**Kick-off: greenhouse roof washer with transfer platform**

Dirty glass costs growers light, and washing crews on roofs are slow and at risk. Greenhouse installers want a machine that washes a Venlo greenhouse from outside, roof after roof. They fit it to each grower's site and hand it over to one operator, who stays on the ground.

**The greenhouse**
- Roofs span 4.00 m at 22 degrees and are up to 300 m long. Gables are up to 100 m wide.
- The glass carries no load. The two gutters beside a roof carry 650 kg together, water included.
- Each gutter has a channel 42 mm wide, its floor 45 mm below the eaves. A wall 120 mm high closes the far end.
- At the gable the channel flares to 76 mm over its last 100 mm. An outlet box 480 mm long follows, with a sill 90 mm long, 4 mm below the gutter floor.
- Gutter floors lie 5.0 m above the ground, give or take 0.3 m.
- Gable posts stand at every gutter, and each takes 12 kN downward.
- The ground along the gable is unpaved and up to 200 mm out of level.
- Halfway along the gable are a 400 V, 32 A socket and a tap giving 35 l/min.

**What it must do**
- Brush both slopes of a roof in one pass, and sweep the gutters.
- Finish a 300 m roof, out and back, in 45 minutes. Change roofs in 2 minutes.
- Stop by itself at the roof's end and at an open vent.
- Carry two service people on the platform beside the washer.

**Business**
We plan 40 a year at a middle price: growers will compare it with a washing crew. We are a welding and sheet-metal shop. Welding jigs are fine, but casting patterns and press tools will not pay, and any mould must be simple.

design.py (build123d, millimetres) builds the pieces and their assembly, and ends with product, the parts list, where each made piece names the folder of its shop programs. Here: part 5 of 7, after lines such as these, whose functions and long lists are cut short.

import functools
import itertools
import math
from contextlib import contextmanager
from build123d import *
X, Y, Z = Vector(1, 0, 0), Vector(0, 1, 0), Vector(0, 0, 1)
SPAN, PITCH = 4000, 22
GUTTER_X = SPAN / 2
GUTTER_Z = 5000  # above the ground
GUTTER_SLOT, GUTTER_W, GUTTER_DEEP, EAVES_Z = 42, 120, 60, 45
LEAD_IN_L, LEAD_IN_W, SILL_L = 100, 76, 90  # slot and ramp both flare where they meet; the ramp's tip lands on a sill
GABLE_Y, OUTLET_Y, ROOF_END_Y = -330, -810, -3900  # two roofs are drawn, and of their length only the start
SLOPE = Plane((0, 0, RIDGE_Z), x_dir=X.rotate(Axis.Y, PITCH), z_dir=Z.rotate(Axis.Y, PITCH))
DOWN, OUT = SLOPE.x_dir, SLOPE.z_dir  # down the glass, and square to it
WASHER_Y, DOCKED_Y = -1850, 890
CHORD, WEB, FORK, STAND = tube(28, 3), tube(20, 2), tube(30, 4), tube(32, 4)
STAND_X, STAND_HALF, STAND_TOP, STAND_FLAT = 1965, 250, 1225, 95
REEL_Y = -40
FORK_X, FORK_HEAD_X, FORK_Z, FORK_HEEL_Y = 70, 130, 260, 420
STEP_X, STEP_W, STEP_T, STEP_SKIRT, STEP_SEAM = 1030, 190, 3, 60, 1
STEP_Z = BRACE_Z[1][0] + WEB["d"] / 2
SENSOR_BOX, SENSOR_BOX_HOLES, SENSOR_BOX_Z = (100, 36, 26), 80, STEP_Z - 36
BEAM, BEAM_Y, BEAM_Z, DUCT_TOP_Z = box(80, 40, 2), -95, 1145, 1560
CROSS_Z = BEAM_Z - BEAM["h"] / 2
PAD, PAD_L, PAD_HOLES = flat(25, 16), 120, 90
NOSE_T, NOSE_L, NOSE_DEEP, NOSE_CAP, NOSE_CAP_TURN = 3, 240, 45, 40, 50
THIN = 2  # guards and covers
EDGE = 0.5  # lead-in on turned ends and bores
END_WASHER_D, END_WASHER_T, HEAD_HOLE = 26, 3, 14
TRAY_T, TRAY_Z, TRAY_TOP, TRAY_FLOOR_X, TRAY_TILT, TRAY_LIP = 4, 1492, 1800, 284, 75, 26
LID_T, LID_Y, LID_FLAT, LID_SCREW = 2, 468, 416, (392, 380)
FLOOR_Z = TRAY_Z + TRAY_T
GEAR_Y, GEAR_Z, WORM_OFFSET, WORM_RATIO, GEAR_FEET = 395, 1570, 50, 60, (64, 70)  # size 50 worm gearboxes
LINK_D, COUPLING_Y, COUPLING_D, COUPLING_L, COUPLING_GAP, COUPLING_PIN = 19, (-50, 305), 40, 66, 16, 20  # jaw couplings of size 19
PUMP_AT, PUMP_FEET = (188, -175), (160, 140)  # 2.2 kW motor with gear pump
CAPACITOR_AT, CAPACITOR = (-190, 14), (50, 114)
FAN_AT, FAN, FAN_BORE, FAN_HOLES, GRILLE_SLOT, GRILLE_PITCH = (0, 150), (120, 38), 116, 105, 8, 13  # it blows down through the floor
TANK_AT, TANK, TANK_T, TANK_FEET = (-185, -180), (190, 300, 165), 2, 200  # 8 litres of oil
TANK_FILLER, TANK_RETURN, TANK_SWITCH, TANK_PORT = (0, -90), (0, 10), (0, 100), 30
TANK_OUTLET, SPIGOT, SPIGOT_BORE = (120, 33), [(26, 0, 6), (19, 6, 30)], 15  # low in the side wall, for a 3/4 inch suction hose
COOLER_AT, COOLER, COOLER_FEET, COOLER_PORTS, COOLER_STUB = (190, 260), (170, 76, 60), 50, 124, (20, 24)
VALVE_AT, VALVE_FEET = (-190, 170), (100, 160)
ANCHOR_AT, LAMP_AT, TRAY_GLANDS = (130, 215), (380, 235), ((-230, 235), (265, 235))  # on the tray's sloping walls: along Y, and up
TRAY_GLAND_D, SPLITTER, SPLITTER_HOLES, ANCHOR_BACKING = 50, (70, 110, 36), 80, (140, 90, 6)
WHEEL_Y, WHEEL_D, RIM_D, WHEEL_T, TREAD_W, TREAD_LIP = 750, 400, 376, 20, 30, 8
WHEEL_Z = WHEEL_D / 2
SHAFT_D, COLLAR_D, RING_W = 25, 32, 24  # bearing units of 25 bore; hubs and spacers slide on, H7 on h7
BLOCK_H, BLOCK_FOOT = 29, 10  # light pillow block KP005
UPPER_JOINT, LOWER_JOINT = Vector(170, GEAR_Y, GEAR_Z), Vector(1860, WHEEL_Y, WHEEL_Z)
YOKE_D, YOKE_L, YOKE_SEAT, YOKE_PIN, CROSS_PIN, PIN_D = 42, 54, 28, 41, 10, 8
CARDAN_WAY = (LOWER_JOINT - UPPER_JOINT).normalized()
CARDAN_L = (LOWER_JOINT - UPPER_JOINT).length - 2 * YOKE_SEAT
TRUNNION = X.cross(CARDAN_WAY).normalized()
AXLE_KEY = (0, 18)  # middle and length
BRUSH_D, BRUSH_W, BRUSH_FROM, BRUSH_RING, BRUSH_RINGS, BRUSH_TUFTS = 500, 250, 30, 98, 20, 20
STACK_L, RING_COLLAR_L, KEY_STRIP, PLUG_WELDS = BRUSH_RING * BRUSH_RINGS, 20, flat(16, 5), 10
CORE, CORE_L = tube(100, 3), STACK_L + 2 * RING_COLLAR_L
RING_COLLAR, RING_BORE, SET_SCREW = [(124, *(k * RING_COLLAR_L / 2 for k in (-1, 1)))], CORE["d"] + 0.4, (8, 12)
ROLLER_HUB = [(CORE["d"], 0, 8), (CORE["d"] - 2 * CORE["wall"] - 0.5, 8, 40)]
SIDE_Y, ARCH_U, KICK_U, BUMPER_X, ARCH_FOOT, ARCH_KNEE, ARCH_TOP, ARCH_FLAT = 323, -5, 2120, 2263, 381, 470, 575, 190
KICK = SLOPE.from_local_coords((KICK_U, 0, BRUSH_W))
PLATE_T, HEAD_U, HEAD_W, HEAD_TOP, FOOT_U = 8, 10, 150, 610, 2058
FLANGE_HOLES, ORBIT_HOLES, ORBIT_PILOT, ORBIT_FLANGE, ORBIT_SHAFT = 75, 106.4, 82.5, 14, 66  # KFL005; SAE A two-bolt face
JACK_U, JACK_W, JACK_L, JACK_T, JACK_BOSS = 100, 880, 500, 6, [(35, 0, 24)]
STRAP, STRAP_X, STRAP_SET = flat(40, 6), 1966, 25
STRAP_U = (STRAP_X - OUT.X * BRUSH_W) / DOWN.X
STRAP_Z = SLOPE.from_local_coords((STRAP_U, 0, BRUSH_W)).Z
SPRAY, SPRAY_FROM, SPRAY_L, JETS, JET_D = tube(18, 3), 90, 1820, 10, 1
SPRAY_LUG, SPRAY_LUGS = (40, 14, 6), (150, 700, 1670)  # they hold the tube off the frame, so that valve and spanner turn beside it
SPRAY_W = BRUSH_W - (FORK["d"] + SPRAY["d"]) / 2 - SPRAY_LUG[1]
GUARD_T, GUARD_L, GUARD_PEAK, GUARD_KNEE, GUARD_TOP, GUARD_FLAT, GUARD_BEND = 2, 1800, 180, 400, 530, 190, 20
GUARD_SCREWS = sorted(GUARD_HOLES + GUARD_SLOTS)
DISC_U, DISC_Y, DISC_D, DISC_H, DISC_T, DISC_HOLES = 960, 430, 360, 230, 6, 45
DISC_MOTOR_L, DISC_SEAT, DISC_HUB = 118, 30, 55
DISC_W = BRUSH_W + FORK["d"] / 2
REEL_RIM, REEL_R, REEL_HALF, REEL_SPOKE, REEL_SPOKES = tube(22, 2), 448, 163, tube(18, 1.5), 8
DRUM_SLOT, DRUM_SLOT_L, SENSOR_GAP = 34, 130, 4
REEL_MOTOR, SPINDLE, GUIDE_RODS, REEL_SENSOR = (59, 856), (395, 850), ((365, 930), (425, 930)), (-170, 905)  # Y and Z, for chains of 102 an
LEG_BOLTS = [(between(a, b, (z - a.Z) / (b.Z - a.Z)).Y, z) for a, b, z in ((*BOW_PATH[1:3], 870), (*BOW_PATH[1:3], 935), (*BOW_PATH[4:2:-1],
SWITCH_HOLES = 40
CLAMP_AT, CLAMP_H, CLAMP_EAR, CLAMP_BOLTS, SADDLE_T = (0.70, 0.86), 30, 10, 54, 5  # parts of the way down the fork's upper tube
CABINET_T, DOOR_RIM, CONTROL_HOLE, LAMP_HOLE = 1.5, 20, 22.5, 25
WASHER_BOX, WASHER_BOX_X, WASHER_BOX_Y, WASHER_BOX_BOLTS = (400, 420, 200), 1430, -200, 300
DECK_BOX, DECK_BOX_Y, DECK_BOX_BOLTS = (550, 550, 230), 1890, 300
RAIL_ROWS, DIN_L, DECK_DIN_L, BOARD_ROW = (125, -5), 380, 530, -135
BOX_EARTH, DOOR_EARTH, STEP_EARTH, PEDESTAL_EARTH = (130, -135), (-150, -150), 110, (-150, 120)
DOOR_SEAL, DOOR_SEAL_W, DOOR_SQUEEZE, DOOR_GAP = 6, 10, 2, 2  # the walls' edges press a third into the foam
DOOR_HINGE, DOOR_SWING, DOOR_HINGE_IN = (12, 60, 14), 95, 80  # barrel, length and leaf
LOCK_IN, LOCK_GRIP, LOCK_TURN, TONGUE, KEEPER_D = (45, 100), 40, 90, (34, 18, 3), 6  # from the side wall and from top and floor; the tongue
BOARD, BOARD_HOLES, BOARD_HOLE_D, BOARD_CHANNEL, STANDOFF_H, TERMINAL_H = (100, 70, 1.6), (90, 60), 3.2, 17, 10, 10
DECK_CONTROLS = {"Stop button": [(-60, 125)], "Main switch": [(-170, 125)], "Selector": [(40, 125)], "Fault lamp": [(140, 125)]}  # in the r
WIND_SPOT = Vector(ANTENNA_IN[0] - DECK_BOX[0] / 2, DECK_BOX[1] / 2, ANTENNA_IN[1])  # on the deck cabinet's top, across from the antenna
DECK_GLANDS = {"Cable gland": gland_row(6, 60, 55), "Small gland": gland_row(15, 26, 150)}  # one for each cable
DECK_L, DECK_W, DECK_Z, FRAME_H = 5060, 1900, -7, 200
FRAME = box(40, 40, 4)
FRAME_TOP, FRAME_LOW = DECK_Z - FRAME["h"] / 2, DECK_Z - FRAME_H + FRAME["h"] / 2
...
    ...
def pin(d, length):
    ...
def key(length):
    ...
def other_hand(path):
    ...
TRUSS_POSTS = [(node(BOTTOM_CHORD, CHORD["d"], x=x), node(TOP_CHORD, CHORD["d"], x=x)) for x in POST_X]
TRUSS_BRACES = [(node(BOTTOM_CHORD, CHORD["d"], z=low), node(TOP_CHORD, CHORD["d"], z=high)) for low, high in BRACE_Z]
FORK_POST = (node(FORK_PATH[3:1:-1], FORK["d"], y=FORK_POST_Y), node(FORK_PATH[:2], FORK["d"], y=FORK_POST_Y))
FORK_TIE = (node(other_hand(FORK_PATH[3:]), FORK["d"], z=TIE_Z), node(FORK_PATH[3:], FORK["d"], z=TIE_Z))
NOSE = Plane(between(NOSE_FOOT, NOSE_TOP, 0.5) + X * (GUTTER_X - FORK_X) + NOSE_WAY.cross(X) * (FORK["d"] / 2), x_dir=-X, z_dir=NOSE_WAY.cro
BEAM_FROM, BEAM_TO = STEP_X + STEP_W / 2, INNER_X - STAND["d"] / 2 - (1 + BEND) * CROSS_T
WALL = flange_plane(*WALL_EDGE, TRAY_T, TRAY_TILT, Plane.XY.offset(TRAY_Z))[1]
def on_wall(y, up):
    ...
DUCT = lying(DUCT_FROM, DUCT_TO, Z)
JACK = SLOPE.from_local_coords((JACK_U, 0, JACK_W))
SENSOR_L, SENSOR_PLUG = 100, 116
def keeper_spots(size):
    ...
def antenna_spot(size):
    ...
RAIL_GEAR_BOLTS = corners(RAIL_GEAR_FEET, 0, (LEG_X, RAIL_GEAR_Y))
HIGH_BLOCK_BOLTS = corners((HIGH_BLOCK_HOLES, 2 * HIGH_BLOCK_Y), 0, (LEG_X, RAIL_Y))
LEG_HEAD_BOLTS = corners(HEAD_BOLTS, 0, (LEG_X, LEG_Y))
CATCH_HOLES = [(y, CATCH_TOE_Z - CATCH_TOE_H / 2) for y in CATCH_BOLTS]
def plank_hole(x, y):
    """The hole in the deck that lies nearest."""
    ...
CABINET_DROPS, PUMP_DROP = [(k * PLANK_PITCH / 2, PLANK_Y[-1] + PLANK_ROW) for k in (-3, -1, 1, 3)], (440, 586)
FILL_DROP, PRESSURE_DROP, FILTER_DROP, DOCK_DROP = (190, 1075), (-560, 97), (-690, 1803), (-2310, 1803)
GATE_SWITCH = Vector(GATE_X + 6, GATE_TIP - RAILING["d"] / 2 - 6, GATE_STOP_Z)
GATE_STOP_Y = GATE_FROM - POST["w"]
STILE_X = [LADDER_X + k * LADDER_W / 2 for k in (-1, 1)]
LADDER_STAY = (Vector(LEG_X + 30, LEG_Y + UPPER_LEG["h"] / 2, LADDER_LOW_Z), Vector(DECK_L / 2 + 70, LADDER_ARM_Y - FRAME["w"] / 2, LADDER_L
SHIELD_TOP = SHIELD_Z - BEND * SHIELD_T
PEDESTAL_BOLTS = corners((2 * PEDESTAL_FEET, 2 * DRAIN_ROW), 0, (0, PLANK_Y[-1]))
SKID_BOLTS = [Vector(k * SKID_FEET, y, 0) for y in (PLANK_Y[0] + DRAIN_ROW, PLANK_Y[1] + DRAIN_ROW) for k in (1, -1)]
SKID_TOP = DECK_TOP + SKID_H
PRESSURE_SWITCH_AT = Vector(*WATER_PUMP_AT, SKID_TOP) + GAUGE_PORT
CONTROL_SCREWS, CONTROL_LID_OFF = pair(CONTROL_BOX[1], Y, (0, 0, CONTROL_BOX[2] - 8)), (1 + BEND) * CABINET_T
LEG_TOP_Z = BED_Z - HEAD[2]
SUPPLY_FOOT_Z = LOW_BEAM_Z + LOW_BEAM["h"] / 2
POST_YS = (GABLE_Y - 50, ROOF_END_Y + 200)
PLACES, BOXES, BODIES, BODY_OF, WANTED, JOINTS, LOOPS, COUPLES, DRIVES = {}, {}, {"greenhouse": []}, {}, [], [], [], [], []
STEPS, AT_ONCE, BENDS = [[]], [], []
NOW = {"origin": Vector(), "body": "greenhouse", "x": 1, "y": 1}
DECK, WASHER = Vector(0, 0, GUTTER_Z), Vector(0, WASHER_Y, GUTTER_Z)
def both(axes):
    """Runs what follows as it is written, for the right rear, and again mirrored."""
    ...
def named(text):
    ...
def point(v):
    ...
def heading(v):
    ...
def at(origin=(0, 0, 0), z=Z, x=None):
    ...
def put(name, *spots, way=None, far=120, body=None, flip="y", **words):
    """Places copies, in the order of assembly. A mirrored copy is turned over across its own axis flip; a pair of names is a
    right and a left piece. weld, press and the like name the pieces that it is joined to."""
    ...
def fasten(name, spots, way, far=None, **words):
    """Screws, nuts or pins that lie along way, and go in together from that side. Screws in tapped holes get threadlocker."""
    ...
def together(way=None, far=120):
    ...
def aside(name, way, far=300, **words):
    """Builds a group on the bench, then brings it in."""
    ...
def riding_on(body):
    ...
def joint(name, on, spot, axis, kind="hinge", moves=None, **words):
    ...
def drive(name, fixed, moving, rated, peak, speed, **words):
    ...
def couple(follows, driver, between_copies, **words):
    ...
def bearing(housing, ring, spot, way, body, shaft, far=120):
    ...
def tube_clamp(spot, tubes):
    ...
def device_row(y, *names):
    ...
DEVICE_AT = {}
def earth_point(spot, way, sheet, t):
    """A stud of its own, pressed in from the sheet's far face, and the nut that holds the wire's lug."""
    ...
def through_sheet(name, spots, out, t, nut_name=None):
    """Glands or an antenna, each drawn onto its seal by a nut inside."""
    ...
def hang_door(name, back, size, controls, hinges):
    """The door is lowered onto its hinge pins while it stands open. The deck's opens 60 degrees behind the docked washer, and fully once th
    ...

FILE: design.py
def switch_cabinet(name, door_name, rail, back, size, bolts, bolt_z, controls, glands, without):
    here, floor = back.from_local_coords, -size[1] / 2
    on_back = lambda *v: Plane(here(v), x_dir=back.x_dir, z_dir=back.z_dir)
    put(name, back)
    put(rail, *(on_back(0, y, CABINET_T) for y in RAIL_ROWS), way=back.z_dir, far=260, weld=name)  # spot welds
    axis = (size[0] / 2 + DOOR_GAP + CABINET_T + DOOR_HINGE[0] / 2 + EDGE, 0, size[2] - DOOR_RIM)
    hinges = [at(here(v), back.y_dir, back.x_dir) for v in pair(size[1] - 2 * DOOR_HINGE_IN, Y, axis)]
    put("Door hinge pin", *hinges, way=back.x_dir, far=30, weld=name)
    fasten(clinch_nut(), [here(v + X * CABINET_T) for v in keeper_spots(size)], back.x_dir, press=name)
    fasten(clinch_nut(), [here(v) for v in pair(bolts, X, (0, floor + CABINET_T, bolt_z))], back.y_dir, press=name)
    with together(-back.z_dir, 20):
        standoff = standard("Standoff", f"STANDOFF M3x{STANDOFF_H}", make_round_part, [(4.2, 0, STANDOFF_H)], 3)
        put(standoff, *(on_back(*v) for v in corners(BOARD_HOLES, 0, (0, BOARD_ROW))), press=name)
    earth_point(here(BOX_EARTH), back.z_dir, name, CABINET_T)
    for gland_name, spots in glands.items():
        through_sheet(gland_name, [here((x, floor, z)) for x, z in spots], -back.y_dir, CABINET_T)
    through_sheet("Antenna", [here(antenna_spot(size))], back.y_dir, CABINET_T, "Small gland nut")
    if name == "Deck cabinet":
        through_sheet("Wind gauge", [here(WIND_SPOT)], back.y_dir, CABINET_T, "Small gland nut")
    put("Driver board", on_back(0, BOARD_ROW, STANDOFF_H), way=back.z_dir, far=260)
    fasten(cap(3, 6), [here(v) for v in corners(BOARD_HOLES, STANDOFF_H + BOARD[2], (0, BOARD_ROW))], back.z_dir)
    DEVICE_AT.update(device_row(RAIL_ROWS[0], "Controller", "Power supply", "Radio", "Safety relay", "Terminal strip", "Signal strip", "Residual breaker"))
    DEVICE_AT.update(device_row(RAIL_ROWS[1], "Inverter", "Circuit breaker", "Motor breaker 1", "Motor breaker 2", "Contactor 1", "Contactor 2", "Contactor 3"))
    for device, (x, y) in DEVICE_AT.items():
        if device != without:
            put(device.rstrip(" 123"), on_back(x, y, CABINET_T), way=back.z_dir, far=260, snap=rail)
    hang_door(door_name, back, size, controls, hinges)
    fasten(cap(KEEPER_D, 25), [here(v) for v in keeper_spots(size)], -back.x_dir)


GUTTERS = [k * SPAN - GUTTER_X for k in range(3)]


def lay_greenhouse():
    """The rails are welded to the gable's posts on site, and painted."""
    NOW.update(origin=DECK, body="greenhouse")
    for x in GUTTERS:
        put("Greenhouse post", *(at((x, y, -GUTTER_Z), X, Z) for y in POST_YS), way=Z)
        with together(Z):
            for name in ("Gutter outlet", "Gutter", "Gutter rims"):
                put(name, at((x, 0, 0)))
        for way in (X, -X):
            fasten(tapping(16), [Vector(x, y, -GUTTER_DEEP / 2) + way * (GUTTER_W / 2 + SADDLE_T) for y in POST_YS], way)
        put("Rail arm", at((x, 0, RAIL_TOP - RAIL["h"] - RAIL_ARM["h"] / 2), Z, Y), way=Y, weld="Greenhouse post")
        put("Rail knee", at((x, GABLE_Y, RAIL_TOP - RAIL["h"] - RAIL_ARM["h"] - KNEE_REACH), Z - Y, Y + Z), way=Y - Z, weld=("Greenhouse post", "Rail arm"))
        put("Roof flag", at((x, FLAG_Y + FLAG[2] / 2, RAIL_TOP - RAIL["h"]), -Y, X), way=Z, weld="Rail arm")
    for k in range(2):
        put("Top rail", at((RAIL_FROM + k * RAIL_L, RAIL_Y, RAIL_TOP - RAIL["h"] / 2)), way=Z, weld=("Rail arm", "Top rail"))
        put("Bottom rail", at((RAIL_FROM + k * RAIL_L, GABLE_Y + LOW_RAIL["w"] / 2, SLEEVE_Z)), way=Y, weld="Greenhouse post")
        put("Roof glass", at((k * SPAN, 0, 0)), way=Z)
        put("Glazing bars", at((k * SPAN, 0, 0)), way=Z)
    reach, level = LEG_X + OVERRUN + RAIL_WHEEL_D / 2, RAIL_TOP + RAIL_ARM["h"] / 2
    put("Rail stop", at((-reach, RAIL_Y, level), Z, -X), at((SPAN + reach, RAIL_Y, level), Z, X), way=Z, weld="Top rail")


def ladder_arm(z, way, **words):
    put("Ladder arm", at((0, LADDER_ARM_Y, z)), way=way, **words)
    put("Ladder bracket", *(at((x, LADDER_Y + STILE["h"] / 2, z), Z, Y) for x in STILE_X), way=-Y, weld="Ladder arm")


def lay_deck_frame():
    """MIG-welded in a jig, and galvanised."""
    chords, across = ("Front chord", "Rear chord"), ("Cross tube", "Screw tube", "End tube")
    along_y = lambda x, z: at((x, DECK_W / 2, z), Z, Y)
    put("Front chord", at((0, FRAME_FRONT, FRAME_LOW)))
    for _ in both("x"):
        put("Cross tube", *(along_y(x, FRAME_LOW) for x in LEG_TUBES), way=Z, weld=chords)
        put("End tube", along_y(FRAME_END, FRAME_LOW), way=Z, flip="z", weld=chords)
    put("Rear chord", at((0, FRAME_REAR, FRAME_LOW)), way=Y)
    foot = FRAME_LOW + FRAME["h"] / 2
    put("Frame post", *(at((0, y, foot), X, Z) for y in (FRAME_FRONT, FRAME_REAR)), way=Z, weld=chords)
    for _ in both("x"):
        put("Bed plate", at((LEG_X, 0, BED_Z)), way=-Z, flip="z", weld=("Front chord", "Cross tube"))
        put("Catch plate", at((CATCH_X, 0, 0), X, Y), way=-Z, flip="z", weld="Bed plate")
        put("Actuator lug", *(at((GUTTER_X + x, ACTUATOR_FOOT.Y, BED_Z + BED_T), X, Z) for x in (8, -8 - LUG_T)), way=Z, weld="Bed plate")
        put("Frame post", *(at((x, y, foot), X, Z) for x in (SCREW_TUBES[0], LEG_TUBES[0], FRAME_END) for y in (FRAME_FRONT, FRAME_REAR)), way=Z, weld=chords)
        put("Frame post", *(at((FRAME_END, y, foot), X, Z) for y in (DECK_W / 3, 2 * DECK_W / 3 - 150)), way=Z, weld="End tube")
        put("Frame stay", *(at((x, y, foot), Z - X, X + Z) for x in STAY_X for y in (FRAME_FRONT, FRAME_REAR)), way=Z, weld=chords)
    put("Front chord", at((0, FRAME_FRONT, FRAME_TOP)), way=Z)
    put("Rear chord", at((0, FRAME_REAR, FRAME_TOP)), way=Z)
    put("Cross tube", along_y(0, FRAME_TOP), way=Z, weld=chords)
    for _ in both("x"):
        put("Cross tube", along_y(LEG_TUBES[0], FRAME_TOP), way=Z, weld=chords)
        put("Screw tube", *(along_y(x, FRAME_TOP) for x in SCREW_TUBES), way=Z, weld=chords)
        put("End tube", along_y(FRAME_END, FRAME_TOP), way=Z, flip="z", weld=chords)
        put("Ramp cheek", *(at(RAMP_PIVOT + X * (GUTTER_X + x), X, Y) for x in (CHEEK_HALF, -CHEEK_HALF - CHEEK_T)), way=-Y, flip="z", weld="Front chord")
        put("Track shelf", at((GUTTER_X, 0, DECK_TOP)), way=Z, flip="x", weld="Ramp cheek")
        put("Wheel stop", at((GUTTER_X, WHEEL_STOP_Y + WHEEL_STOP["h"] / 2, DECK_Z), Y, Z), way=Z, weld="Rear chord")
        put("Deck eye", *(at((x, y, DECK_Z)) for x in EYE_X for y in (FRAME_FRONT, FRAME_REAR)), way=Z, weld=chords)
        for x, y in ((FRONT_STUB_X, FRAME_FRONT), (LEG_X, FRAME_REAR)):
            put("Stub", at((x, y, DECK_Z - FRAME_H), -Y, -Z), way=-Z, weld=chords)
            put("Stub foot", at((x, y, DECK_Z - FRAME_H - STUB_L), -Z), way=-Z, weld="Stub")
        for k in (1, -1):
            put("Stub lug", at((LEG_X + k * STUB["w"] / 2, FRAME_REAR + 20, STRUT_TOP.Z), X * k, -Y), way=X * k, weld="Stub")
    for z in (FRAME_TOP, FRAME_LOW):
        ladder_arm(z, X, weld="Rear chord")


def rail_sensors(side):
    return [END_SENSOR, *ROOF_SENSORS] if side > 0 else [END_SENSOR]


def lay_wheel_set():
    hub, wheel = Vector(LEG_X, RAIL_Y, AXLE_Z), "{side} rail wheel"
    on_axle = lambda y: at(hub + Y * y, Y, Z)
    with aside("{side} wheel set", -Z):
        put("Rail axle", on_axle(0), body=wheel)
        put(key(RAIL_KEYS[0][1]), on_axle(0), way=Z, body=wheel)
        rim = put("Rail wheel", on_axle(0), way=Y, body=wheel)
        put("Rail spacer", on_axle(RAIL_WHEEL_W / 2), way=Y, body=wheel)
        for k in (1, -1):
            bearing("High block", "High ring", at(hub + Y * (k * HIGH_BLOCK_Y), Y, X), Y * k, wheel, "Rail axle", 250)
        put(key(RAIL_KEYS[1][1]), on_axle(RAIL_KEYS[1][0]), way=Z, body=wheel)
        with together(-Y):
            case = put("Rail motor", at((LEG_X, RAIL_GEAR_Y, AXLE_Z), -Y, -X), flip="z")
            output = put("Rail worm wheel", on_axle(RAIL_KEYS[1][0]), body=wheel)
    fasten(cap(10, 25), [v + Z * (BED_Z - 13) for v in HIGH_BLOCK_BOLTS], -Z)
    fasten(cap(10, 25), [v + Z * (BED_Z - 12) for v in RAIL_GEAR_BOLTS], -Z)
    for y in COUNTER_Y:
        below = lambda z: at((COUNTER_X, y, BED_Z - z), -Z)
        put("Counter post", below(0), way=-Z)
        fasten(cap(16, 40), [(COUNTER_X, y, BED_Z + BED_T)], Z)
        put(standard("Counter bearing", "BEARING 6204", make_round_part, [(COUNTER_D, 0, COUNTER_W)], 20), below(COUNTER_POST[-1][1]), way=-Z)
        put("End washer", below(COUNTER_POST[-1][2]), way=-Z)
        fasten(cap(8, 16), [below(COUNTER_POST[-1][2] + END_WASHER_T).origin], -Z)
    put("Proximity sensor", *(at((x, y, RAIL_TOP + FLAG[1] + SENSOR_GAP)) for x, y in rail_sensors(NOW["x"])), way=-Z, far=130)
    fasten("Sensor nut", [(x, y, BED_Z) for x, y in rail_sensors(NOW["x"])], -Z, 90)
    joint(wheel, "platform", hub, Y)
    couple(wheel, "platform travel", [rim, "Top rail-1"], friction=True, ratio=math.degrees(2 / RAIL_WHEEL_D))
    drive("platform travel", case, output, 1400, 2600, 100, brake=True)  # no brake, but a worm that locks itself


SUPPLIES = dict(zip(("Supply inlet", "Feed coupling"), pair(SUPPLY_PITCH, X, (SUPPLY_X, SUPPLY_Y, SUPPLY_Z))))
STATION_AT = Vector(LEG_X + (LOWER_LEG["w"] + STOP_PLATE[0]) / 2, LEG_Y + 30, GROUND_Z)


def lay_legs():
    face = UPPER_LEG["h"] / 2
    upright = at((LEG_X, LEG_Y, 0), Y, Z)
    for side in both("x"):
        with aside("{side} leg", -Z):
            put("Upper leg", upright)
            put("Leg sleeve", at((LEG_X, LEG_Y, BRACE_TOP_Z), Y), way=Y, weld="Upper leg")
            put("Leg head", at((LEG_X, LEG_Y, LEG_TOP_Z)), way=Z, weld="Upper leg")
            put("Leg lug", *(at((LEG_X + k * STUB["w"] / 2, LEG_Y + face, STRUT_FOOT.Z), X * k, Y) for k in (1, -1)), way=Y, weld="Upper leg")
            if side > 0:
                put("Ladder stay", lying(*LADDER_STAY, Z), way=Y, weld=("Upper leg", "Ladder arm"))
                ladder_arm(LADDER_LOW_Z, Y)
        fasten(cap(12, 25), [v + Z * LEG_TOP_Z for v in LEG_HEAD_BOLTS], -Z)
    with aside("lower frame", -Z, 1300):
        put("Lower beam", at((0, LEG_Y, LOW_BEAM_Z)))
        put("Supply plate", at((SUPPLY_X, SUPPLY_Y, SUPPLY_FOOT_Z), -Y, X), way=Z, weld="Lower beam")
        for _ in both("x"):
            put("Lower leg", upright, way=X, weld="Lower beam")
            put("Leg sleeve", at((LEG_X, LEG_Y, BRACE_FOOT_Z), Y), way=Y, weld="Lower leg")
            put("Deck eye", at((LEG_X + LOWER_LEG["w"] / 2, LEG_Y, STORM_EYE_Z), X, Z), way=X, weld="Lower leg")  # for the storm strap
            put("Stop plate", at(STATION_AT, -Y, X), way=X, weld="Lower leg")
            put("Roller sleeve", at((LEG_X, LEG_Y, SLEEVE_Z), Z, Y), way=-Z, flip="z", weld="Lower leg")
            fasten("Weld nut", [(LEG_X + SLEEVE["w"] / 2, LEG_Y + SLEEVE_LOCK, SLEEVE_Z)], X, weld="Roller sleeve")
    for side in both("x"):
        fasten(cap(16, 130), [(LEG_X, LEG_Y - face, z) for z in LEG_BOLT_Z], -Y)
        fasten(lock_nut(16), [(LEG_X, LEG_Y + face + PIN_PLAY, z) for z in LEG_BOLT_Z], Y)
        out = Y * side
        foot, top = Vector(LEG_X, LEG_Y, BRACE_FOOT_Z), Vector(-LEG_X, LEG_Y, BRACE_TOP_Z)
        put("Cross brace", at(foot + out * face, out, top - foot), way=[out * 60, -Z * 150, out * 2500])
        fasten(cap(16, 140), [v + out * (face + 12) for v in (foot, top)], out, 145)
        fasten(lock_nut(16), [v - out * face for v in (foot, top)], -out, 35)
        roller = Vector(SLIDER_X, ROLLER_Y, SLEEVE_Z)
        with aside("{side} lower wheel set", -Y, 700):
            put("Roller slider", at((SLIDER_X, 0, SLEEVE_Z), Z, Y))
            put("Roller fork", at(roller, Y, Z), way=-Y, weld="Roller slider")
            with aside("{side} lower roller", -Y):
                put("Roller pin", at(roller))
                put("Lower roller", at(roller), way=Z, far=260, body="{side} lower roller")
            for k in (1, -1):
                fasten(cap(10, 20), [roller + Z * (k * (ROLLER_PIN[0][2] + ROLLER_FORK_T))], Z * k)
            for k in (1, -1):
                put("Roller guard", at(roller, Z * k, X * k), way=X * k, flip="z")
                fasten(cap(6, 12), [roller + Vector(k * NIP_SCREWS[1] / 2, NIP_BACK + NIP_T, z) for z in about(NIP_SCREWS[0])], Y)
        bolts = pair(SLEEVE_BOLTS, Y, (LEG_X, LEG_Y, SLEEVE_Z))
        fasten(cap(12, 100), [v + X * (SLEEVE["w"] / 2) for v in bolts], X)
        fasten(lock_nut(12), [v - X * (SLEEVE["w"] / 2 + PIN_PLAY) for v in bolts], -X)
        fasten(cap(8, 16), [(SLIDER_X + SLIDER["w"] / 2 + 16, LEG_Y + SLEEVE_LOCK, SLEEVE_Z)], X)
        joint("{side} lower roller", "platform", roller, Z)
    for name, spot in SUPPLIES.items():
        put(name, at(spot, -Y, X), way=Y, far=30)
        fasten(cap(6, 16), pair(SUPPLY_HOLES, X, spot - Y * SUPPLY_PLATE[2]), -Y)
    for _ in both("x"):
        put("Stop station", at(STATION_AT, Y, -X), way=Y, far=30, flip="x")
        fasten(cap(5, 12), pair(STOP_STATION_HOLES, X, STATION_AT - Y * STOP_PLATE[2]), -Y)
    grips = pair(SUPPLY_PITCH, X, (SUPPLY_X, LEG_Y + LOW_BEAM["w"] / 2, LOW_BEAM_Z))
    fasten(rivet_nut(10), grips, Y, crimp="Lower beam")
    put("Strain relief", *(at(v, -Y, X) for v in grips), way=Y, far=30)  # they take the drag of the lines on the ground
    rise = (STRUT_TOP - STRUT_FOOT).normalized()
    for _ in both("x"):
        with aside("{side} strut", [(0, 10, -5), (0, 0, -300), (0, 2000, 0)]):
            put("Strut", at(STRUT_FOOT + X * LEG_X, rise.cross(X), rise))
            fasten("Strut sleeve", [v + X * LEG_X for v in (STRUT_FOOT, STRUT_TOP)], X, weld="Strut")
        fasten(cap(16, 120), [v + X * (LEG_X - STUB["w"] / 2 - LUG_T) for v in (STRUT_FOOT, STRUT_TOP)], -X)
        fasten(lock_nut(16), [v + X * (LEG_X + STUB["w"] / 2 + LUG_T) for v in (STRUT_FOOT, STRUT_TOP)], X)


def pivot_bolt(spot, half, length):
    fasten(cap(PIVOT_D, length), [spot + X * half], X)
    fasten(lock_nut(PIVOT_D), [spot - X * half], -X)


def lay_deck():
    pivot, crank, foot = (v + X * GUTTER_X for v in (RAMP_PIVOT, RAMP_CRANK, ACTUATOR_FOOT))
    push = (crank - foot).normalized()
    for _ in both("x"):
        with together(-Y, 700):
            case = put("Actuator case", at(foot, push.cross(X), push), body="{side} actuator", flip=None)
            ram = put("Actuator rod", at(foot, push.cross(X), push), body="{side} actuator rod", flip=None)
        pivot_bolt(foot, 8 + LUG_T, 45)
        screws = [Vector(x, y + k * PLANK_ROW, DECK_Z) for x in SCREW_TUBES for y in PLANK_Y for k in (1, -1)]
        fasten(rivet_nut(6), screws, Z, crimp="Screw tube")
        put("Plank", *(at((0, y, DECK_Z)) for y in PLANK_Y), way=Z)
        fasten(button(6, 16), [v + Z * PLANK_T for v in screws], Z)
        put("Wheel track", at((GUTTER_X, 0, DECK_TOP), Z, Y), way=Z, weld="Plank")
        put("Drip tray", at((DRIP_X, DRIP_Y, DECK_TOP)), way=Z, weld="Plank")
        with aside("{side} ramp", -Y):
            put("Ramp", at((GUTTER_X, pivot.Y, -RAMP["wall"]), Z, -Y), body="{side} ramp")
            put("Ramp mouth", at((GUTTER_X, pivot.Y - RAMP_L + LEAD_IN_L, -RAMP["wall"]), Z, -Y), way=-Y, body="{side} ramp", weld="Ramp")
            put("Ramp lever", at(pivot, X, Y), way=-Z, flip="z", body="{side} ramp", weld="Ramp")
            put("Ramp knuckle", at(pivot, X), way=X, body="{side} ramp", weld="Ramp lever")
        pivot_bolt(pivot, CHEEK_HALF + CHEEK_T, 80)
        with riding_on("{side} actuator rod"):
            pivot_bolt(crank, 12, 40)
        joint("{side} ramp", "platform", pivot, -X, range=[0, RAMP_SWING], after={"washer travel": DOCKED_Y - WASHER_Y})
        joint("{side} actuator", "platform", foot, X)
        joint("{side} actuator rod", "{side} actuator", foot + push * 300, push, "slide", range=[-OVERTRAVEL, ACTUATOR_STROKE - OVERTRAVEL])
        LOOPS.append({"between": [named("{side} actuator rod"), named("{side} ramp")], "at": point(crank), "axis": list(X)})
        drive("{side} ramp", case, ram, 95, 140, 10, brake=True)  # no brake, but a screw that locks itself
    eye, wall = Vector(-DOCK_SENSOR.X, DOCK_SENSOR.Y, DOCK_SENSOR.Z), 30
    put("Dock bracket", at((eye.X - wall, eye.Y, DECK_TOP), Z, -X), way=Z, weld="Plank")
    with aside("dock sensor", -X, 60):
        put("Dock sensor", at(eye, -X))
        fasten("Sensor nut", [eye - X * (wall + DOCK_BRACKET[2])], -X, SENSOR_L)
    fasten("Sensor nut", [eye - X * wall], X, wall + 5)


@contextmanager
def screwed_to(tubes, spots, way, stock):
    """Sets rivet nuts in the frame, and screws on the box tubes that follow."""
    fasten(rivet_nut(8), spots, way, crimp=tubes)
    yield
    fasten(cap(8, 20), [Vector(v) + way * stock["wall"] for v in spots], way, stock["h"] + 30)


def lay_gate():
    """It opens toward the deck, wherever the washer stands, and its hinges' springs shut it."""
    hinges = [at((GATE_HINGE_X, GATE_TO - GATE_GAP / 2, z), Z, -X) for z in GATE_HINGE_Z]
    for hinge in hinges:
        with together(X, 40):
            put("Gate hinge pin", hinge, weld="Railing post")
            put("Gate hinge socket", hinge, body="gate", weld="Gate stile")
    with riding_on("gate"), aside("gate", Z, 700):
        put("Gate stile", at((GATE_X + POST["w"] / 2, GATE_ROOT + POST["w"] / 2, 0), X, Z))
        put("Gate loop", at((GATE_X + RAILING["d"] / 2, 0, 0)), way=-Y, weld="Gate stile")
        fasten("Post plug", [(GATE_X + POST["w"] / 2, GATE_ROOT + POST["w"] / 2, RAILING_Z[0] + RAILING["d"])], Z, press="Gate stile")
    seat = Vector(GATE_SWITCH.X, GATE_STOP_Y, GATE_STOP_Z)
    with aside("gate stop", -Y, 200):
        put("Gate stop", at((0, 0, GATE_STOP_Z)), weld="Railing post")
        with aside("gate switch", Y, 60):
            put("Gate switch", at(GATE_SWITCH, -Y))
            fasten("Sensor nut", [seat], Y, SENSOR_L)
        fasten("Sensor nut", [seat - Y * GATE_STOP[1]], -Y, 40)
    joint("gate", "platform", hinges[0].origin, -Z, range=[0, GATE_SWING], after={"washer travel": DOCKED_Y - WASHER_Y}, holds_by="hand")


CONTROL_BACK = at((DECK_L / 2, GATE_STOP_Y - CONTROL_BOX[0] / 2, RAILING_Z[0] + (RAILING["d"] + CONTROL_BOX[1]) / 2), X, Y)
CONTROL_ENTRY = CONTROL_BACK.from_local_coords((CONTROL_GLAND[0], -CONTROL_BOX[1] / 2, CONTROL_GLAND[1]))
CONTROL_STOP = CONTROL_BACK.from_local_coords((-CONTROL_BOX[0] / 2, 0, CONTROL_BOX[2] / 2))
HOLSTER_AT = Vector(STILE_X[0], LADDER_Y + (STILE["h"] + HOLSTER[1]) / 2, GROUND_Z)


def lay_control_box():
    put("Control box", CONTROL_BACK, way=Z, weld=("Short rail", "Railing post"))
    through_sheet("Small gland", [CONTROL_ENTRY], -Z, CABINET_T)
    put("Stop button", at(CONTROL_STOP, -Y), way=-Y, far=60, snap="Control box")
    put("Control lid", at(CONTROL_BACK.origin + X * (CONTROL_BOX[2] + CONTROL_LID_OFF), -X, -Y), way=X, far=30)
    for screw, way in zip(CONTROL_SCREWS, (Z, -Z)):
        fasten(tapping(13), [CONTROL_BACK.from_local_coords(screw) + way * CABINET_T], way)


def lay_climb_shield():
    face = LADDER_Y - STILE["h"] / 2 - SHIELD_OFF - SHIELD_T
    swing = {"at": point((LADDER_X, LADDER_Y + RUNG["w"] / 2, SHIELD_Z)), "axis": list(-X), "angle": 4}
    put("Climb shield", at((LADDER_X, face, SHIELD_TOP), Y, -X), way=[Z * 30, -Y * 200], turn=swing, rests=(f"Ladder rung-{RUNG_Z.index(SHIELD_Z - RUNG['h'] / 2) + 1}", "Shield staple"))
    drop = STAPLE_HOLE / 2 + math.sqrt((SHACKLE_R - SHACKLE_D / 2) ** 2 - (STAPLE[2] / 2) ** 2)
    bow = Vector(LADDER_X, LADDER_Y - RUNG["w"] / 2 - STAPLE_EYE, STAPLE_Z - drop)
    put("Padlock shackle", at(bow), way=X, far=60, turn={"at": point(bow), "axis": list(Y), "angle": 90}, rests="Shield staple")
    put("Padlock body", at(bow), way=-Z, far=30)


def lay_railing():
    levels, posts = (FRAME_TOP, FRAME_LOW), "Railing post"
    for _ in both("x"):
        with screwed_to("Rear chord", [(x, DECK_W, z) for x in REAR_POSTS for z in levels], Y, POST):
            put(posts, *(at((x, RAILING_Y, 0), Y, Z) for x in REAR_POSTS), way=Y)
        with screwed_to("End tube", [(DECK_L / 2, y, z) for y in SIDE_POSTS for z in levels], X, POST):
            put(posts, *(at((RAILING_X, y, 0), X, Z) for y in SIDE_POSTS), way=[X * 20, Z * 400])
    for name, z in zip(("Hand rail", "Knee rail"), RAILING_Z):
        put(name, at((0, RAILING_Y, z)), way=-X, far=2 * RAIL_END + 100, weld=posts)
    put("Rear toe board", at((0, DECK_W - TOE["w"] / 2, DECK_Z + TOE["h"] / 2)), way=Z, weld=posts)
    for side in both("x"):
        if side > 0:
            put("Corner rail", *(at((0, 0, z)) for z in RAILING_Z), way=Y, far=300, weld=posts)
            put("Short rail", *(at((RAILING_X, 0, z), Z, Y) for z in RAILING_Z), way=-Y, far=1000, weld=posts)
        else:
            put("Side rail", *(at((0, 0, z)) for z in RAILING_Z), way=Y, far=DECK_W, flip="z", weld=posts)
        put("Rail loop", at((RAILING_X, 0, 0)), way=-Y, flip="x", weld=("Side rail", "Short rail"))
        put("Short toe board" if side > 0 else "Side toe board", at(((DECK_L - TOE["w"]) / 2, 0, DECK_TOP + TOE["h"] / 2), Z, Y), way=Z, weld=posts)
    lay_gate()
    lay_control_box()
    hand_y = LADDER_ARM_Y + (FRAME["w"] + POST["w"]) / 2
    with screwed_to("Ladder arm", [(HAND_POST_X, hand_y - POST["w"] / 2, z) for z in levels], Y, POST):
        put("Hand post", at((HAND_POST_X, hand_y, 0), Y, Z), way=Y)
    tops = [(k * x, RAILING_Y, POST_TOP) for x in REAR_POSTS for k in (1, -1)] + [(k * RAILING_X, y, POST_TOP) for y in SIDE_POSTS for k in (1, -1)]
    fasten("Post plug", [*tops, (HAND_POST_X, hand_y, HAND_POST_TOP)], Z, press=(posts, "Hand post"))
    with aside("ladder", -Y):
        put("Ladder stile", at((STILE_X[0], LADDER_Y, 0), -Y, Z))
        with together(X):
            put("Ladder rung", *(at((LADDER_X, LADDER_Y, z)) for z in RUNG_Z), weld="Ladder stile")
        put("Ladder stile", at((STILE_X[1], LADDER_Y, 0), -Y, Z), way=X)
        put("Shield staple", at((LADDER_X, LADDER_Y - RUNG["w"] / 2, STAPLE_Z), X, Z), way=-Y, weld="Ladder rung")
        put("Pendant holster", at(HOLSTER_AT), way=Y, weld="Ladder stile")
        put("Stile cap", *(at((x, LADDER_Y, LADDER_TOP)) for x in STILE_X), way=Z, far=30, press="Ladder stile")
    fasten(cap(8, 20), [(x, LADDER_Y + STILE["h"] / 2 - STILE["wall"], z) for x in STILE_X for z in (*levels, LADDER_LOW_Z)], -Y, STILE["h"] + 30)
    lay_climb_shield()
    put("Pendant", at(HOLSTER_AT + Vector(0, -PENDANT[2] / 2, THIN + PENDANT[1] / 2), Y, -X), way=Z, far=HOLSTER[2] + 10, rests="Pendant holster")
    for name, x in (("Water filter", FILTER_X), ("Strain relief", GUTTER_X), ("Strain relief", -GUTTER_X)):
        tube_clamp(at((x, RAILING_Y, RAILING_Z[0]), -Z), "Hand rail")
        put(name, at((x, RAILING_Y, RAILING_Z[0] - CLAMP_H)), way=-Z, far=30)

def lay_deck_gear():
    fasten("Deck bushing", [plank_hole(*v) + Z * DECK_TOP for v in (*CABINET_DROPS, PUMP_DROP, FILL_DROP, PRESSURE_DROP, FILTER_DROP, DOCK_DROP)], Z, snap="Plank")
    with aside("pedestal", Z):
        put("Pedestal foot", at((0, PEDESTAL_Y, DECK_TOP)))
        put("Pedestal", at((0, PEDESTAL_Y, DECK_TOP + PEDESTAL_H / 2)), way=Z, weld="Pedestal foot")
        put("Pedestal top", at((0, PEDESTAL_Y, DECK_TOP + PEDESTAL_H - PEDESTAL_T)), way=Z, weld="Pedestal")
        earth_point(DECK_EARTH, -Y, "Pedestal", PEDESTAL_T)
        with aside("deck cabinet", Z):
            switch_cabinet("Deck cabinet", "Deck door", "Long mounting rail", DECK_CABINET, DECK_BOX, DECK_BOX_BOLTS, DECK_BOX[2] / 2, {}, DECK_GLANDS, "Contactor 3")
            for control, spots in DECK_CONTROLS.items():
                put(control, *(at(DECK_CABINET.from_local_coords((DECK_BOX[0] / 2, y, z)), X, Y) for y, z in spots), way=X, far=60, snap="Deck cabinet")
        fasten(cap(6, 12), pair(DECK_BOX_BOLTS, X, (0, DECK_BOX_Y - DECK_BOX[2] / 2, DECK_TOP + PEDESTAL_H - PEDESTAL_T)), -Z)
    fasten(cap(8, 20), [v + Z * (DECK_TOP + PEDESTAL_T) for v in PEDESTAL_BOLTS], Z)
    cover = at((0, PEDESTAL_Y - PEDESTAL_D / 2, DECK_TOP + PEDESTAL_H / 2), -Y, X)
    put("Pedestal cover", cover, way=-Y, far=30)
    fasten(tapping(13), [cover.from_local_coords(v) for v in corners(PEDESTAL_SCREWS, THIN)], -Y)
    with aside("pump set", Z):
        put("Pump skid", at((0, SKID_Y, DECK_TOP)))
        put("Table leg", *(at((k * TABLE_LEG_X, TABLE_Y, SKID_TOP), X * k, Y * k) for k in (1, -1)), way=Z, weld=("Pump skid", "Table top"))
        put("Table top", at((0, TABLE_Y, TABLE_Z), -Z), way=Z)
        for _ in both("x"):
            corner = Vector((TABLE[0] + HANDLE["d"]) / 2, TABLE_Y + TABLE[1] / 2, TABLE_Z - HANDLE_DROP)
            put("Table handle", at(corner, Z, Y), way=X, weld="Table top")
            for y, way in ((HANDLE_OUT, Y), (HANDLE_OUT - HANDLE_L, -Y)):
                fasten("Handle plug", [corner + Y * y], way, press="Table handle")
        bar = Vector(0, TABLE_Y - (TABLE[1] + HANDLE["d"]) / 2, TABLE_Z - HANDLE_DROP)
        put("Table bar", at(bar), way=-Y, weld="Table top")
        for end, way in zip(pair(TABLE_BAR_L, X, bar), (X, -X)):
            fasten("Handle plug", [end], way, press="Table bar")
        for name, spot, holes_apart, way in (("Water pump", WATER_PUMP_AT, WATER_PUMP_FEET, -Y), ("Float tank", FLOAT_TANK_AT, FLOAT_TANK_FEET, Z)):
            put(name, at((*spot, SKID_TOP)), way=way, far=400)
            fasten(cap(8, 16), corners(holes_apart, SKID_TOP - SKID_T, spot), -Z)
        fasten("Pressure switch", [PRESSURE_SWITCH_AT], Z)
    fasten(cap(8, 20), [v + Z * (DECK_TOP + SKID_T) for v in SKID_BOLTS], Z)
    for v in PEDESTAL_BOLTS + SKID_BOLTS:
        fasten(lock_nut(8), [v + Z * DECK_Z], -Z, 300)


WASHER_EARTH = Vector(STEP_X + STEP_W / 2 - STEP_T, STEP_EARTH, SENSOR_BOX_Z)
DECK_EARTH = Vector(PEDESTAL_EARTH[0], PEDESTAL_Y + PEDESTAL_D / 2, DECK_TOP + PEDESTAL_H / 2 + PEDESTAL_EARTH[1])
DECK_CABINET = at((0, DECK_BOX_Y, DECK_TOP + PEDESTAL_H + DECK_BOX[1] / 2), -Y, X)
WASHER_CABINET = at((WASHER_BOX_X, WASHER_BOX_Y, BEAM_Z + BEAM["h"] / 2 + WASHER_BOX[1] / 2), Y, -X)


def lay_platform():
    NOW.update(origin=DECK, body="platform")
    joint("platform travel", "greenhouse", (0, RAIL_Y, RAIL_TOP), X, "slide", "platform", range=[-OVERRUN, SPAN + OVERRUN],
          after={"washer travel": DOCKED_Y - WASHER_Y, "right ramp": RAMP_SWING, "left ramp": RAMP_SWING})
    with aside("platform", [(0, 0, 150), (0, 1500, 0)]):
        lay_deck_frame()
        for _ in both("x"):
            lay_wheel_set()
        lay_legs()
        lay_deck()
        lay_railing()
        lay_deck_gear()
    for _ in both("x"):
        put("Catch toe", at((CATCH_X - CATCH_T, 0, 0), X, Y), way=Y, far=40, flip="z")
        fasten(cap(10, 25), [(CATCH_X - CATCH_T, *v) for v in CATCH_HOLES], -X)


def lay_end_frame():
    forks, posts = ("Right fork", "Left fork"), ("Right fork post", "Left fork post")
    bows = ("Right bow", "Left bow")
    for k in (1, -1):
        with aside("{side} " + ("outer" if k > 0 else "inner") + " side frame", X * k):
            put(bows[::k], at((STAND_X, 0, 0)), flip="x", weld=bows)
            for _ in both("y"):
                gutter = at((GUTTER_X, 0, 0), Z, X * k)
                put(forks[::k], gutter, way=-X * k, far=250, weld=bows)
                start, end = ([Vector(GUTTER_X + k * v.X, v.Y, v.Z), Vector(k * w.X, w.Y, w.Z)] for v, w, _ in FORK_POST)
                put(posts[::k], lying(start[0], end[0], start[1]), way=[(0, -40, 0), (0, 0, 8), (-k * 60, 0, 0)], weld=forks)
                put("Bearing pad", at((GUTTER_X + k * FORK_X, WHEEL_Y, FORK_Z - (FORK["d"] + PAD["h"]) / 2), Z, Y), way=-Z, weld=forks)
            x = STAND_X + k * STAND_HALF
            fasten("Bow sleeve", [(x, y, z) for y, z in LEG_BOLTS], X * k, weld=bows)
            put("Bearing pad", at((x, REEL_Y, STAND_TOP + (STAND["d"] + PAD["h"]) / 2), Z, Y), way=Z, weld=bows)
            put("Cross plate", at((x + k * STAND["d"] / 2, REEL_Y, CROSS_Z), Z, X * k), way=X * k, weld=bows)
    put("Fork tie", *(lying(FORK_TIE[0][0] + X * x, FORK_TIE[1][0] + X * x, FORK_TIE[0][1]) for x in (GUTTER_X, GUTTER_X - 2 * FORK_X)), way=-Z, far=450, weld=forks)
    for _ in both("y"):
        put("Nose cover", NOSE, way=NOSE.z_dir, flip="x", weld=forks)
        put("Hanger strap", at((STRAP_X, SIDE_Y + (FORK["d"] + STRAP["h"]) / 2, STRAP_Z), Y, Z), way=-Y, weld=bows)


def lay_washer_frame():
    """TIG-welded in a jig."""
    chords = ("Top chord", "Bottom chord")
    put("Tray", at((0, 0, TRAY_Z)))
    for _ in both("y"):
        put("Bottom chord", at(), way=Y, flip="x", weld=("Tray", "Right fork", "Left fork"))
        for _ in both("x"):
            for name, (start, end) in zip(("Upper post", "Middle post", "Lower post", "Apex brace", "Step brace", "Knee brace", "Foot brace"), TRUSS_POSTS + TRUSS_BRACES):
                put(name, lying(start[0], end[0], start[1]), way=OUT + X, far=40, weld=chords)
    for _ in both("x"):
        put("Step", at((STEP_X, 0, STEP_Z)), way=Z, weld="Step brace")
    for _ in both("y"):
        put("Top chord", at(), way=Z + Y * 0.1, flip="x", weld=("Tray", "Right fork", "Left fork"))
    for _ in both("x"):
        put("Slope beam", DUCT, way=-Z, far=600, weld=("Tray", "Step"))
        put("Jack bracket", at(JACK, OUT, DOWN), way=-WALL.z_dir, weld="Tray")
        with aside("{side} end frame", Vector(0.79, 0, -0.61)):
            lay_end_frame()
        put("Stand beam", at((BEAM_FROM, BEAM_Y, BEAM_Z)), way=Z, weld=("Step", "Cross plate"))


def jaw_coupling(middle, body):
    with together(Y):
        put("Coupling hub", at(middle, -Y, Z), at(middle, Y, Z), body=body)
        put("Coupling spider", at(middle, Y, Z), body=body)


def lay_travel_gearing():
    worm_z, motor = GEAR_Z + WORM_OFFSET, "travel motor"
    put("Water splitter", at((0, 0, TRAY_Z), Z, -X), way=-Z)
    fasten(cap(8, 16), pair(SPLITTER_HOLES, Y, Z * FLOOR_Z), Z)
    for _ in both("x"):
        skirt = Vector(STEP_X + STEP_W / 2, 0, SENSOR_BOX_Z)
        put("Sensor box", at(skirt, X, Y), way=X)
        fasten(cap(4, 12), pair(SENSOR_BOX_HOLES, Y, skirt - X * STEP_T), -X)
    earth_point(WASHER_EARTH, X, "Step", STEP_T)
    put("Tray fan", at((*FAN_AT, FLOOR_Z)), way=Z, far=400)
    fasten(cap(4, 12), corners((FAN_HOLES, FAN_HOLES), TRAY_Z, FAN_AT), -Z)
    with aside("travel gearing", Z, 400):
        with together():
            case = put("Travel motor", at((0, -GEAR_Y, GEAR_Z)))
            rotor = put("Travel rotor", at((0, -GEAR_Y, GEAR_Z)), body=motor)
            front = put("Front worm wheel", at((0, -GEAR_Y, GEAR_Z), X, other_hand([TRUNNION])[0]), body="front output")
        jaw_coupling(Vector(0, COUPLING_Y[0], worm_z), motor)
        put("Link shaft", at((0, 0, worm_z), Z, Y), way=Y, body=motor)
        jaw_coupling(Vector(0, COUPLING_Y[1], worm_z), motor)
        with together(Y):
            put("Rear gear case", at((0, GEAR_Y, GEAR_Z), Z, -X))
            rear_worm = put("Rear worm", at((0, GEAR_Y, GEAR_Z), Z, -X), body=motor)
            rear = put("Rear worm wheel", at((0, GEAR_Y, GEAR_Z), X, TRUNNION), body="rear output")
        fasten(pin(6, COUPLING_D), [(0, y + k * COUPLING_PIN, worm_z - COUPLING_D / 2) for y in COUPLING_Y for k in (1, -1)], Z, body=motor, press="Coupling hub")
    joint(motor, "washer", (0, 0, worm_z), Y)
    for _ in both("y"):
        fasten(cap(8, 16), corners(GEAR_FEET, TRAY_Z, (0, GEAR_Y)), -Z)
        joint("{end} output", "washer", (0, GEAR_Y, GEAR_Z), X)
    couple(motor, "front output", [rotor, front], ratio=WORM_RATIO, unit=True)
    couple("rear output", motor, [rear, rear_worm], ratio=1 / WORM_RATIO, unit=True)
    drive("washer travel", case, rotor, 620, 1200, 417, brake=True)


TANK_SPIGOT = Vector(*TANK_AT, FLOOR_Z + PAD["h"]) + Vector(TANK[0] / 2, *TANK_OUTLET)


def lay_hydraulic_unit():
    for name, spot, feet in (("Oil pump set", PUMP_AT, PUMP_FEET), ("Valve block", VALVE_AT, VALVE_FEET)):
        put(name, at((*spot, FLOOR_Z)), way=Z, far=400)
        fasten(cap(8, 16), corners(feet, TRAY_Z, spot), -Z)
    put("Capacitor", at((*CAPACITOR_AT, FLOOR_Z)), way=Z, far=400)
    fasten(lock_nut(12), [(*CAPACITOR_AT, TRAY_Z)], -Z)
    put("Oil cooler", at((*COOLER_AT, FLOOR_Z)), way=Z, far=400)
    fasten(cap(8, 16), pair(COOLER_FEET, X, (*COOLER_AT, TRAY_Z)), -Z)
    with aside("oil tank", Z, 400):
        top = Vector(*TANK_AT, FLOOR_Z + PAD["h"] + TANK[2])
        put("Oil tank", at((*TANK_AT, FLOOR_Z + PAD["h"])))
        for k in (1, -1):
            put("Oil tank end", at((TANK_AT[0], TANK_AT[1] + k * (TANK[1] - TANK_T) / 2, FLOOR_Z + PAD["h"]), -Y, X), way=Y * k, weld=("Oil tank", "Oil tank top"))
        put("Bearing pad", *(at(v) for v in pair(TANK_FEET, Y, (*TANK_AT, FLOOR_Z + PAD["h"] / 2))), way=-Z, weld="Oil tank")
        put("Oil tank top", at(top), way=Z, weld="Oil tank")
        put("Tank spigot", at(TANK_SPIGOT, X), way=X, weld="Oil tank")
        fasten("Filler cap", [top + Vector(*TANK_FILLER, TANK_T)], Z, snap="Oil tank top")
        fasten("Oil filter", [top + Vector(*TANK_RETURN, TANK_T)], Z, snap="Oil tank top")
        fasten("Oil switch", [top + Vector(*TANK_SWITCH, TANK_T)], Z, snap="Oil tank top")
    fasten(cap(8, 16), corners((PAD_HOLES, TANK_FEET), TRAY_Z, TANK_AT), -Z)
    out = -WALL.z_dir
    for _ in both("x"):
        put("Anchor eye", at(on_wall(*ANCHOR_AT), out, -WALL.y_dir), way=out)
        fasten(cap(12, 30), [on_wall(*ANCHOR_AT) + out * 4], out)
        put("Anchor backing", at(on_wall(*ANCHOR_AT) - out * TRAY_T, -out, Y), way=-out, far=30)
        fasten(lock_nut(12), [on_wall(*ANCHOR_AT) - out * (TRAY_T + ANCHOR_BACKING[2])], -out)
        put("Lamp", at(on_wall(*LAMP_AT), out, Y), way=out, far=30, snap="Tray")
        fasten("Tray grommet", [on_wall(*spot) for spot in TRAY_GLANDS], out, press="Tray")
    fasten(clinch_nut(), corners([2 * v for v in LID_SCREW], TRAY_TOP - TRAY_T), -Z, press="Tray")


def lay_wheel():
    wheel, cardan, output = "{end} {side} wheel", "{end} {side} cardan", "{end} output"
    upper, lower = "{end} {side} upper cross", "{end} {side} lower cross"
    way, first, second = CARDAN_WAY, TRUNNION, CARDAN_WAY.cross(TRUNNION)
    hub = Vector(GUTTER_X, WHEEL_Y, WHEEL_Z)

    def cross_pin(centre, back, across, body, yoke_name):
        fasten(pin(PIN_D, 40), [centre + back * YOKE_PIN - across * 20], across, body=body, press=yoke_name)

    with aside(cardan, [(27, 0, 0), (0, 0, -25), tuple(way * 220), (0, 0, -1200)]):
        put("Cardan tube", at(UPPER_JOINT + way * YOKE_SEAT, second, way), body=cardan)
        for centre, k, cross, body in ((LOWER_JOINT, 1, lower, wheel), (UPPER_JOINT, -1, upper, output)):
            with together(way * k, 40):
                put("Tube yoke", at(centre, -way * k, second), body=cardan)
                put("Joint cross", at(centre, way, first), body=cross)
                put("Shaft yoke", at(centre, X * k, first), body=body)
            cross_pin(centre, -way * k, second, cardan, "Tube yoke")
            if k > 0:
                put("Joint boot", at(centre, -way), way=-way, far=CARDAN_L + 60, body=cardan, press="Cardan tube")
    cross_pin(UPPER_JOINT, -X, first * math.copysign(1, first.Y) * -1, output, "Shaft yoke")
    on_axle = lambda x: at(hub + X * x, X, first)
    with aside(wheel, [(28, 0, 0), (0, 0, -450)]):
        put("Wheel axle", on_axle(0), body=wheel)
        put(key(AXLE_KEY[1]), on_axle(AXLE_KEY[0]), way=first, body=wheel)
        with aside("{end} {side} treaded wheel", X, 120):
            put("Wheel", on_axle(0), body=wheel)
            tread = put("Tread", on_axle(0), way=X, far=40, body=wheel, overmould="Wheel")
        put("Axle spacer", on_axle(WHEEL_T / 2), way=X, body=wheel)
        for k in (1, -1):
            bearing("Pillow block", "Pillow ring", at(hub + X * (k * FORK_X), X, -Y), X * k, wheel, "Wheel axle")
    fasten(cap(8, 25), corners((2 * FORK_X, PAD_HOLES), WHEEL_Z + BLOCK_H - BLOCK_FOOT, (GUTTER_X, WHEEL_Y)), -Z)
    cross_pin(LOWER_JOINT, X, first * math.copysign(1, first.Z) * -1, wheel, "Shaft yoke")
    with together(-NOSE.y_dir, 200):
        put("Wheel switch", NOSE, flip="x")
        feeler = put("Switch leaf", NOSE, flip="x", crimp="Wheel switch")
    BENDS.extend([feeler, met] for met in {"front right": ["Gutter rims-2"], "front left": ["Gutter rims-1"], "rear right": ["Wheel stop-1"], "rear left": ["Wheel stop-2", "Rear toe board-1"]}[named("{end} {side}")])
    fasten(button(5, 10), [NOSE.from_local_coords(v) for v in pair(SWITCH_HOLES, X, (0, 0, NOSE_T))], NOSE.z_dir)
    joint(wheel, "washer", hub, X)
    joint(upper, output, UPPER_JOINT, heading(first))
    joint(cardan, upper, UPPER_JOINT, heading(second))
    joint(lower, cardan, LOWER_JOINT, heading(second))
    LOOPS.extend({"between": [named(lower), named(wheel)], "at": point(v), "axis": heading(first)} for v in pair(32, first, LOWER_JOINT))
    if named(wheel) == "front right wheel":
        couple(wheel, "washer travel", [tread, "Gutter-2"], friction=True, ratio=-math.degrees(2 / WHEEL_D))


def on_slope(u, y=0, w=BRUSH_W):
    return SLOPE.from_local_coords((u, y, w))


def lay_brush_unit():
    roller, disc = "{side} roller brush", "{side} disc brush"
    across = lambda u, k=1: at(on_slope(u), DOWN * k, Y)
    face, hub_flange = FOOT_U + PLATE_T, ROLLER_HUB[0][2]
    with aside("{side} brush unit", -Z, 1500):
        put("Brush frame", SLOPE)
        put("Brush arch", SLOPE, way=OUT, weld="Brush frame")
        put("Head plate", SLOPE, way=DOWN, weld="Brush arch")
        put("Jack boss", at(on_slope(JACK_U, 0, HEAD_TOP + PLATE_T), OUT), way=OUT, weld="Head plate")
        for _ in both("y"):
            put("Frame sleeve", at(on_slope(STRAP_U, SIDE_Y), Y), way=Y, weld="Brush frame")
        put("Motor plate", across(FOOT_U), way=OUT, flip="x", weld="Brush frame")
        put("Disc bracket", at(on_slope(DISC_U, DISC_Y, DISC_W), OUT, DOWN), way=OUT, flip="x", weld="Brush frame")
        for _ in both("y"):
            put("Spray lug", *(at(on_slope(SPRAY_FROM + u, SIDE_Y, SPRAY_W + SPRAY["d"] / 2), DOWN.cross(OUT), DOWN) for u in SPRAY_LUGS), way=-OUT, flip="z", weld=("Brush frame", "Spray tube"))
            put("Spray tube", at(on_slope(SPRAY_FROM, SIDE_Y, SPRAY_W), OUT + Y * 0.6, DOWN), way=-OUT)
        for _ in both("y"):
            fasten("Hose tail", [on_slope(SPRAY_FROM, SIDE_Y, SPRAY_W)], -DOWN, 22)
            put("Drain valve", at(on_slope(SPRAY_FROM + SPRAY_L, SIDE_Y, SPRAY_W), DOWN, OUT), way=DOWN, far=25)
        jack_top = HEAD_TOP - 30 + JACK_L
        with aside("{side} jack", OUT):
            put(threaded_rod(16, JACK_L), at(on_slope(JACK_U, 0, jack_top), OUT))
            fasten(nut(16), [on_slope(JACK_U, 0, HEAD_TOP + PLATE_T + JACK_BOSS[0][2])], OUT, JACK_L)
            put(nut(16), at(on_slope(JACK_U, 0, JACK_W), -OUT), way=OUT, far=JACK_L)
        with aside("{side} roller", -OUT, 600):  # worn rings slide off the core once a collar is loosened; the hubs back the core under the set screws
            put("Roller core", at(on_slope(BRUSH_FROM), OUT, DOWN), body=roller)
            put("Stub hub", across(BRUSH_FROM - hub_flange), way=-DOWN, body=roller, weld="Roller core")
            put("Drive hub", across(BRUSH_FROM + CORE_L + hub_flange, -1), way=DOWN, body=roller, weld="Roller core")
            put("Roller stub", across(BRUSH_FROM - hub_flange + ROLLER_HUB[1][2], -1), way=-DOWN, body=roller, press="Stub hub")
            stack = BRUSH_FROM + RING_COLLAR_L
            put("Key strip", at(on_slope(stack, 0, BRUSH_W + (CORE["d"] + KEY_STRIP["h"]) / 2), OUT, DOWN), way=OUT, body=roller, weld="Roller core")
            for k in reversed(range(BRUSH_RINGS)):
                put(("Soft brush ring", "Stiff brush ring")[k % 2], at(on_slope(stack + k * BRUSH_RING), DOWN, OUT), way=-DOWN, far=(k + 2) * BRUSH_RING, body=roller)
            for u, way in ((stack + STACK_L + RING_COLLAR_L / 2, DOWN), (stack - RING_COLLAR_L / 2, -DOWN)):
                put("Ring collar", at(on_slope(u), DOWN, -OUT), way=way, body=roller)
                fasten(set_screw(*SET_SCREW), [on_slope(u, 0, BRUSH_W - CORE["d"] / 2 - SET_SCREW[1])], -OUT, body=roller)
            bearing("Flange bearing", "Flange ring", across(HEAD_U - RING_W / 2, -1), -DOWN, roller, "Roller stub")
        fasten(cap(8, 20), pair(FLANGE_HOLES, Y, on_slope(HEAD_U - BLOCK_FOOT)), -DOWN)
        put(lock_nut(12), *(at(v, -DOWN) for v in pair(ORBIT_HOLES, Y, on_slope(FOOT_U))), way=-OUT, far=300, flip=None)
        with together(DOWN, 90):
            case = put("Orbital motor", across(face, -1))
            shaft = put("Orbital shaft", across(face, -1), body=roller, press="Drive hub")  # it slides in, the key drives, and the upper bearing locates the roller
        fasten(cap(12, 40), pair(ORBIT_HOLES, Y, on_slope(face + ORBIT_FLANGE)), DOWN)
        seat = at(on_slope(DISC_U, DISC_Y, DISC_W + DISC_T), -OUT, Y)
        with together(OUT):
            disc_case = put("Disc motor", seat)
            disc_shaft = put("Disc shaft", seat, body=disc)
        fasten(cap(6, 16), [seat.from_local_coords(v) for v in ring_of(DISC_HOLES / 2, 3, DISC_T)], -OUT)
        put("Disc brush", at(on_slope(DISC_U, DISC_Y, 0), OUT, Y), way=-OUT, far=300, body=disc)
        fasten(cap(6, 40), [on_slope(DISC_U, DISC_Y, DISC_H - DISC_HUB)], -OUT, 220, body=disc)
        put("Splash guard", at(on_slope(DISC_U, 0, 0), OUT, DOWN), way=[OUT * 40, DOWN * 100, OUT * 400])
        for _ in both("y"):
            fasten(tapping(13), [on_slope(DISC_U + u, SIDE_Y + FORK["d"] / 2 + GUARD_T) for u in GUARD_SCREWS], Y)
    for k in range(2):
        fasten(nut(16), [on_slope(JACK_U, 0, JACK_W + JACK_T + k * NUT[16][1])], OUT, 260)
    crank = on_slope(JACK_U, 0, jack_top - 24)
    put(nut(16), at(crank, -OUT), way=OUT, far=60)
    put("Jack crank", at(crank, OUT, DOWN), way=OUT, far=40)
    for _ in both("y"):
        fasten(cap(10, 50), [on_slope(STRAP_U, SIDE_Y + FORK["d"] / 2 + STRAP["h"])], Y)
        fasten(lock_nut(10), [on_slope(STRAP_U, SIDE_Y - FORK["d"] / 2)], -Y, 16)
    fasten(lock_nut(10), [(BUMPER_X, REEL_Y, KICK.Z - FORK["d"] / 2)], -Z, 25)
    joint(roller, "washer", on_slope(FOOT_U), heading(DOWN * NOW["x"]))
    joint(disc, "washer", seat.origin, heading(OUT))
    drive(roller, case, shaft, 25, 80, 935)
    drive(disc, disc_case, disc_shaft, 6, 30, 1460)


SPOKE_SENSOR = Vector(GUTTER_X - REEL_HALF - REEL_SPOKE["d"] / 2 - SENSOR_GAP, *REEL_SENSOR)
REEL_ENDS = {"Hose": ("Hose fitting", [(0, 0, -13), (-40, 0, 0), (0, 18, 20), (0, 11, 10), (0, 0, 48), (40, 0, 0), (0, 280, 420)]),  # in by the drum's slot
             "Cable": ("Reel junction", [(0, 0, -13), (0, 35, -45), (150, 0, 0)])}  # in between two spokes
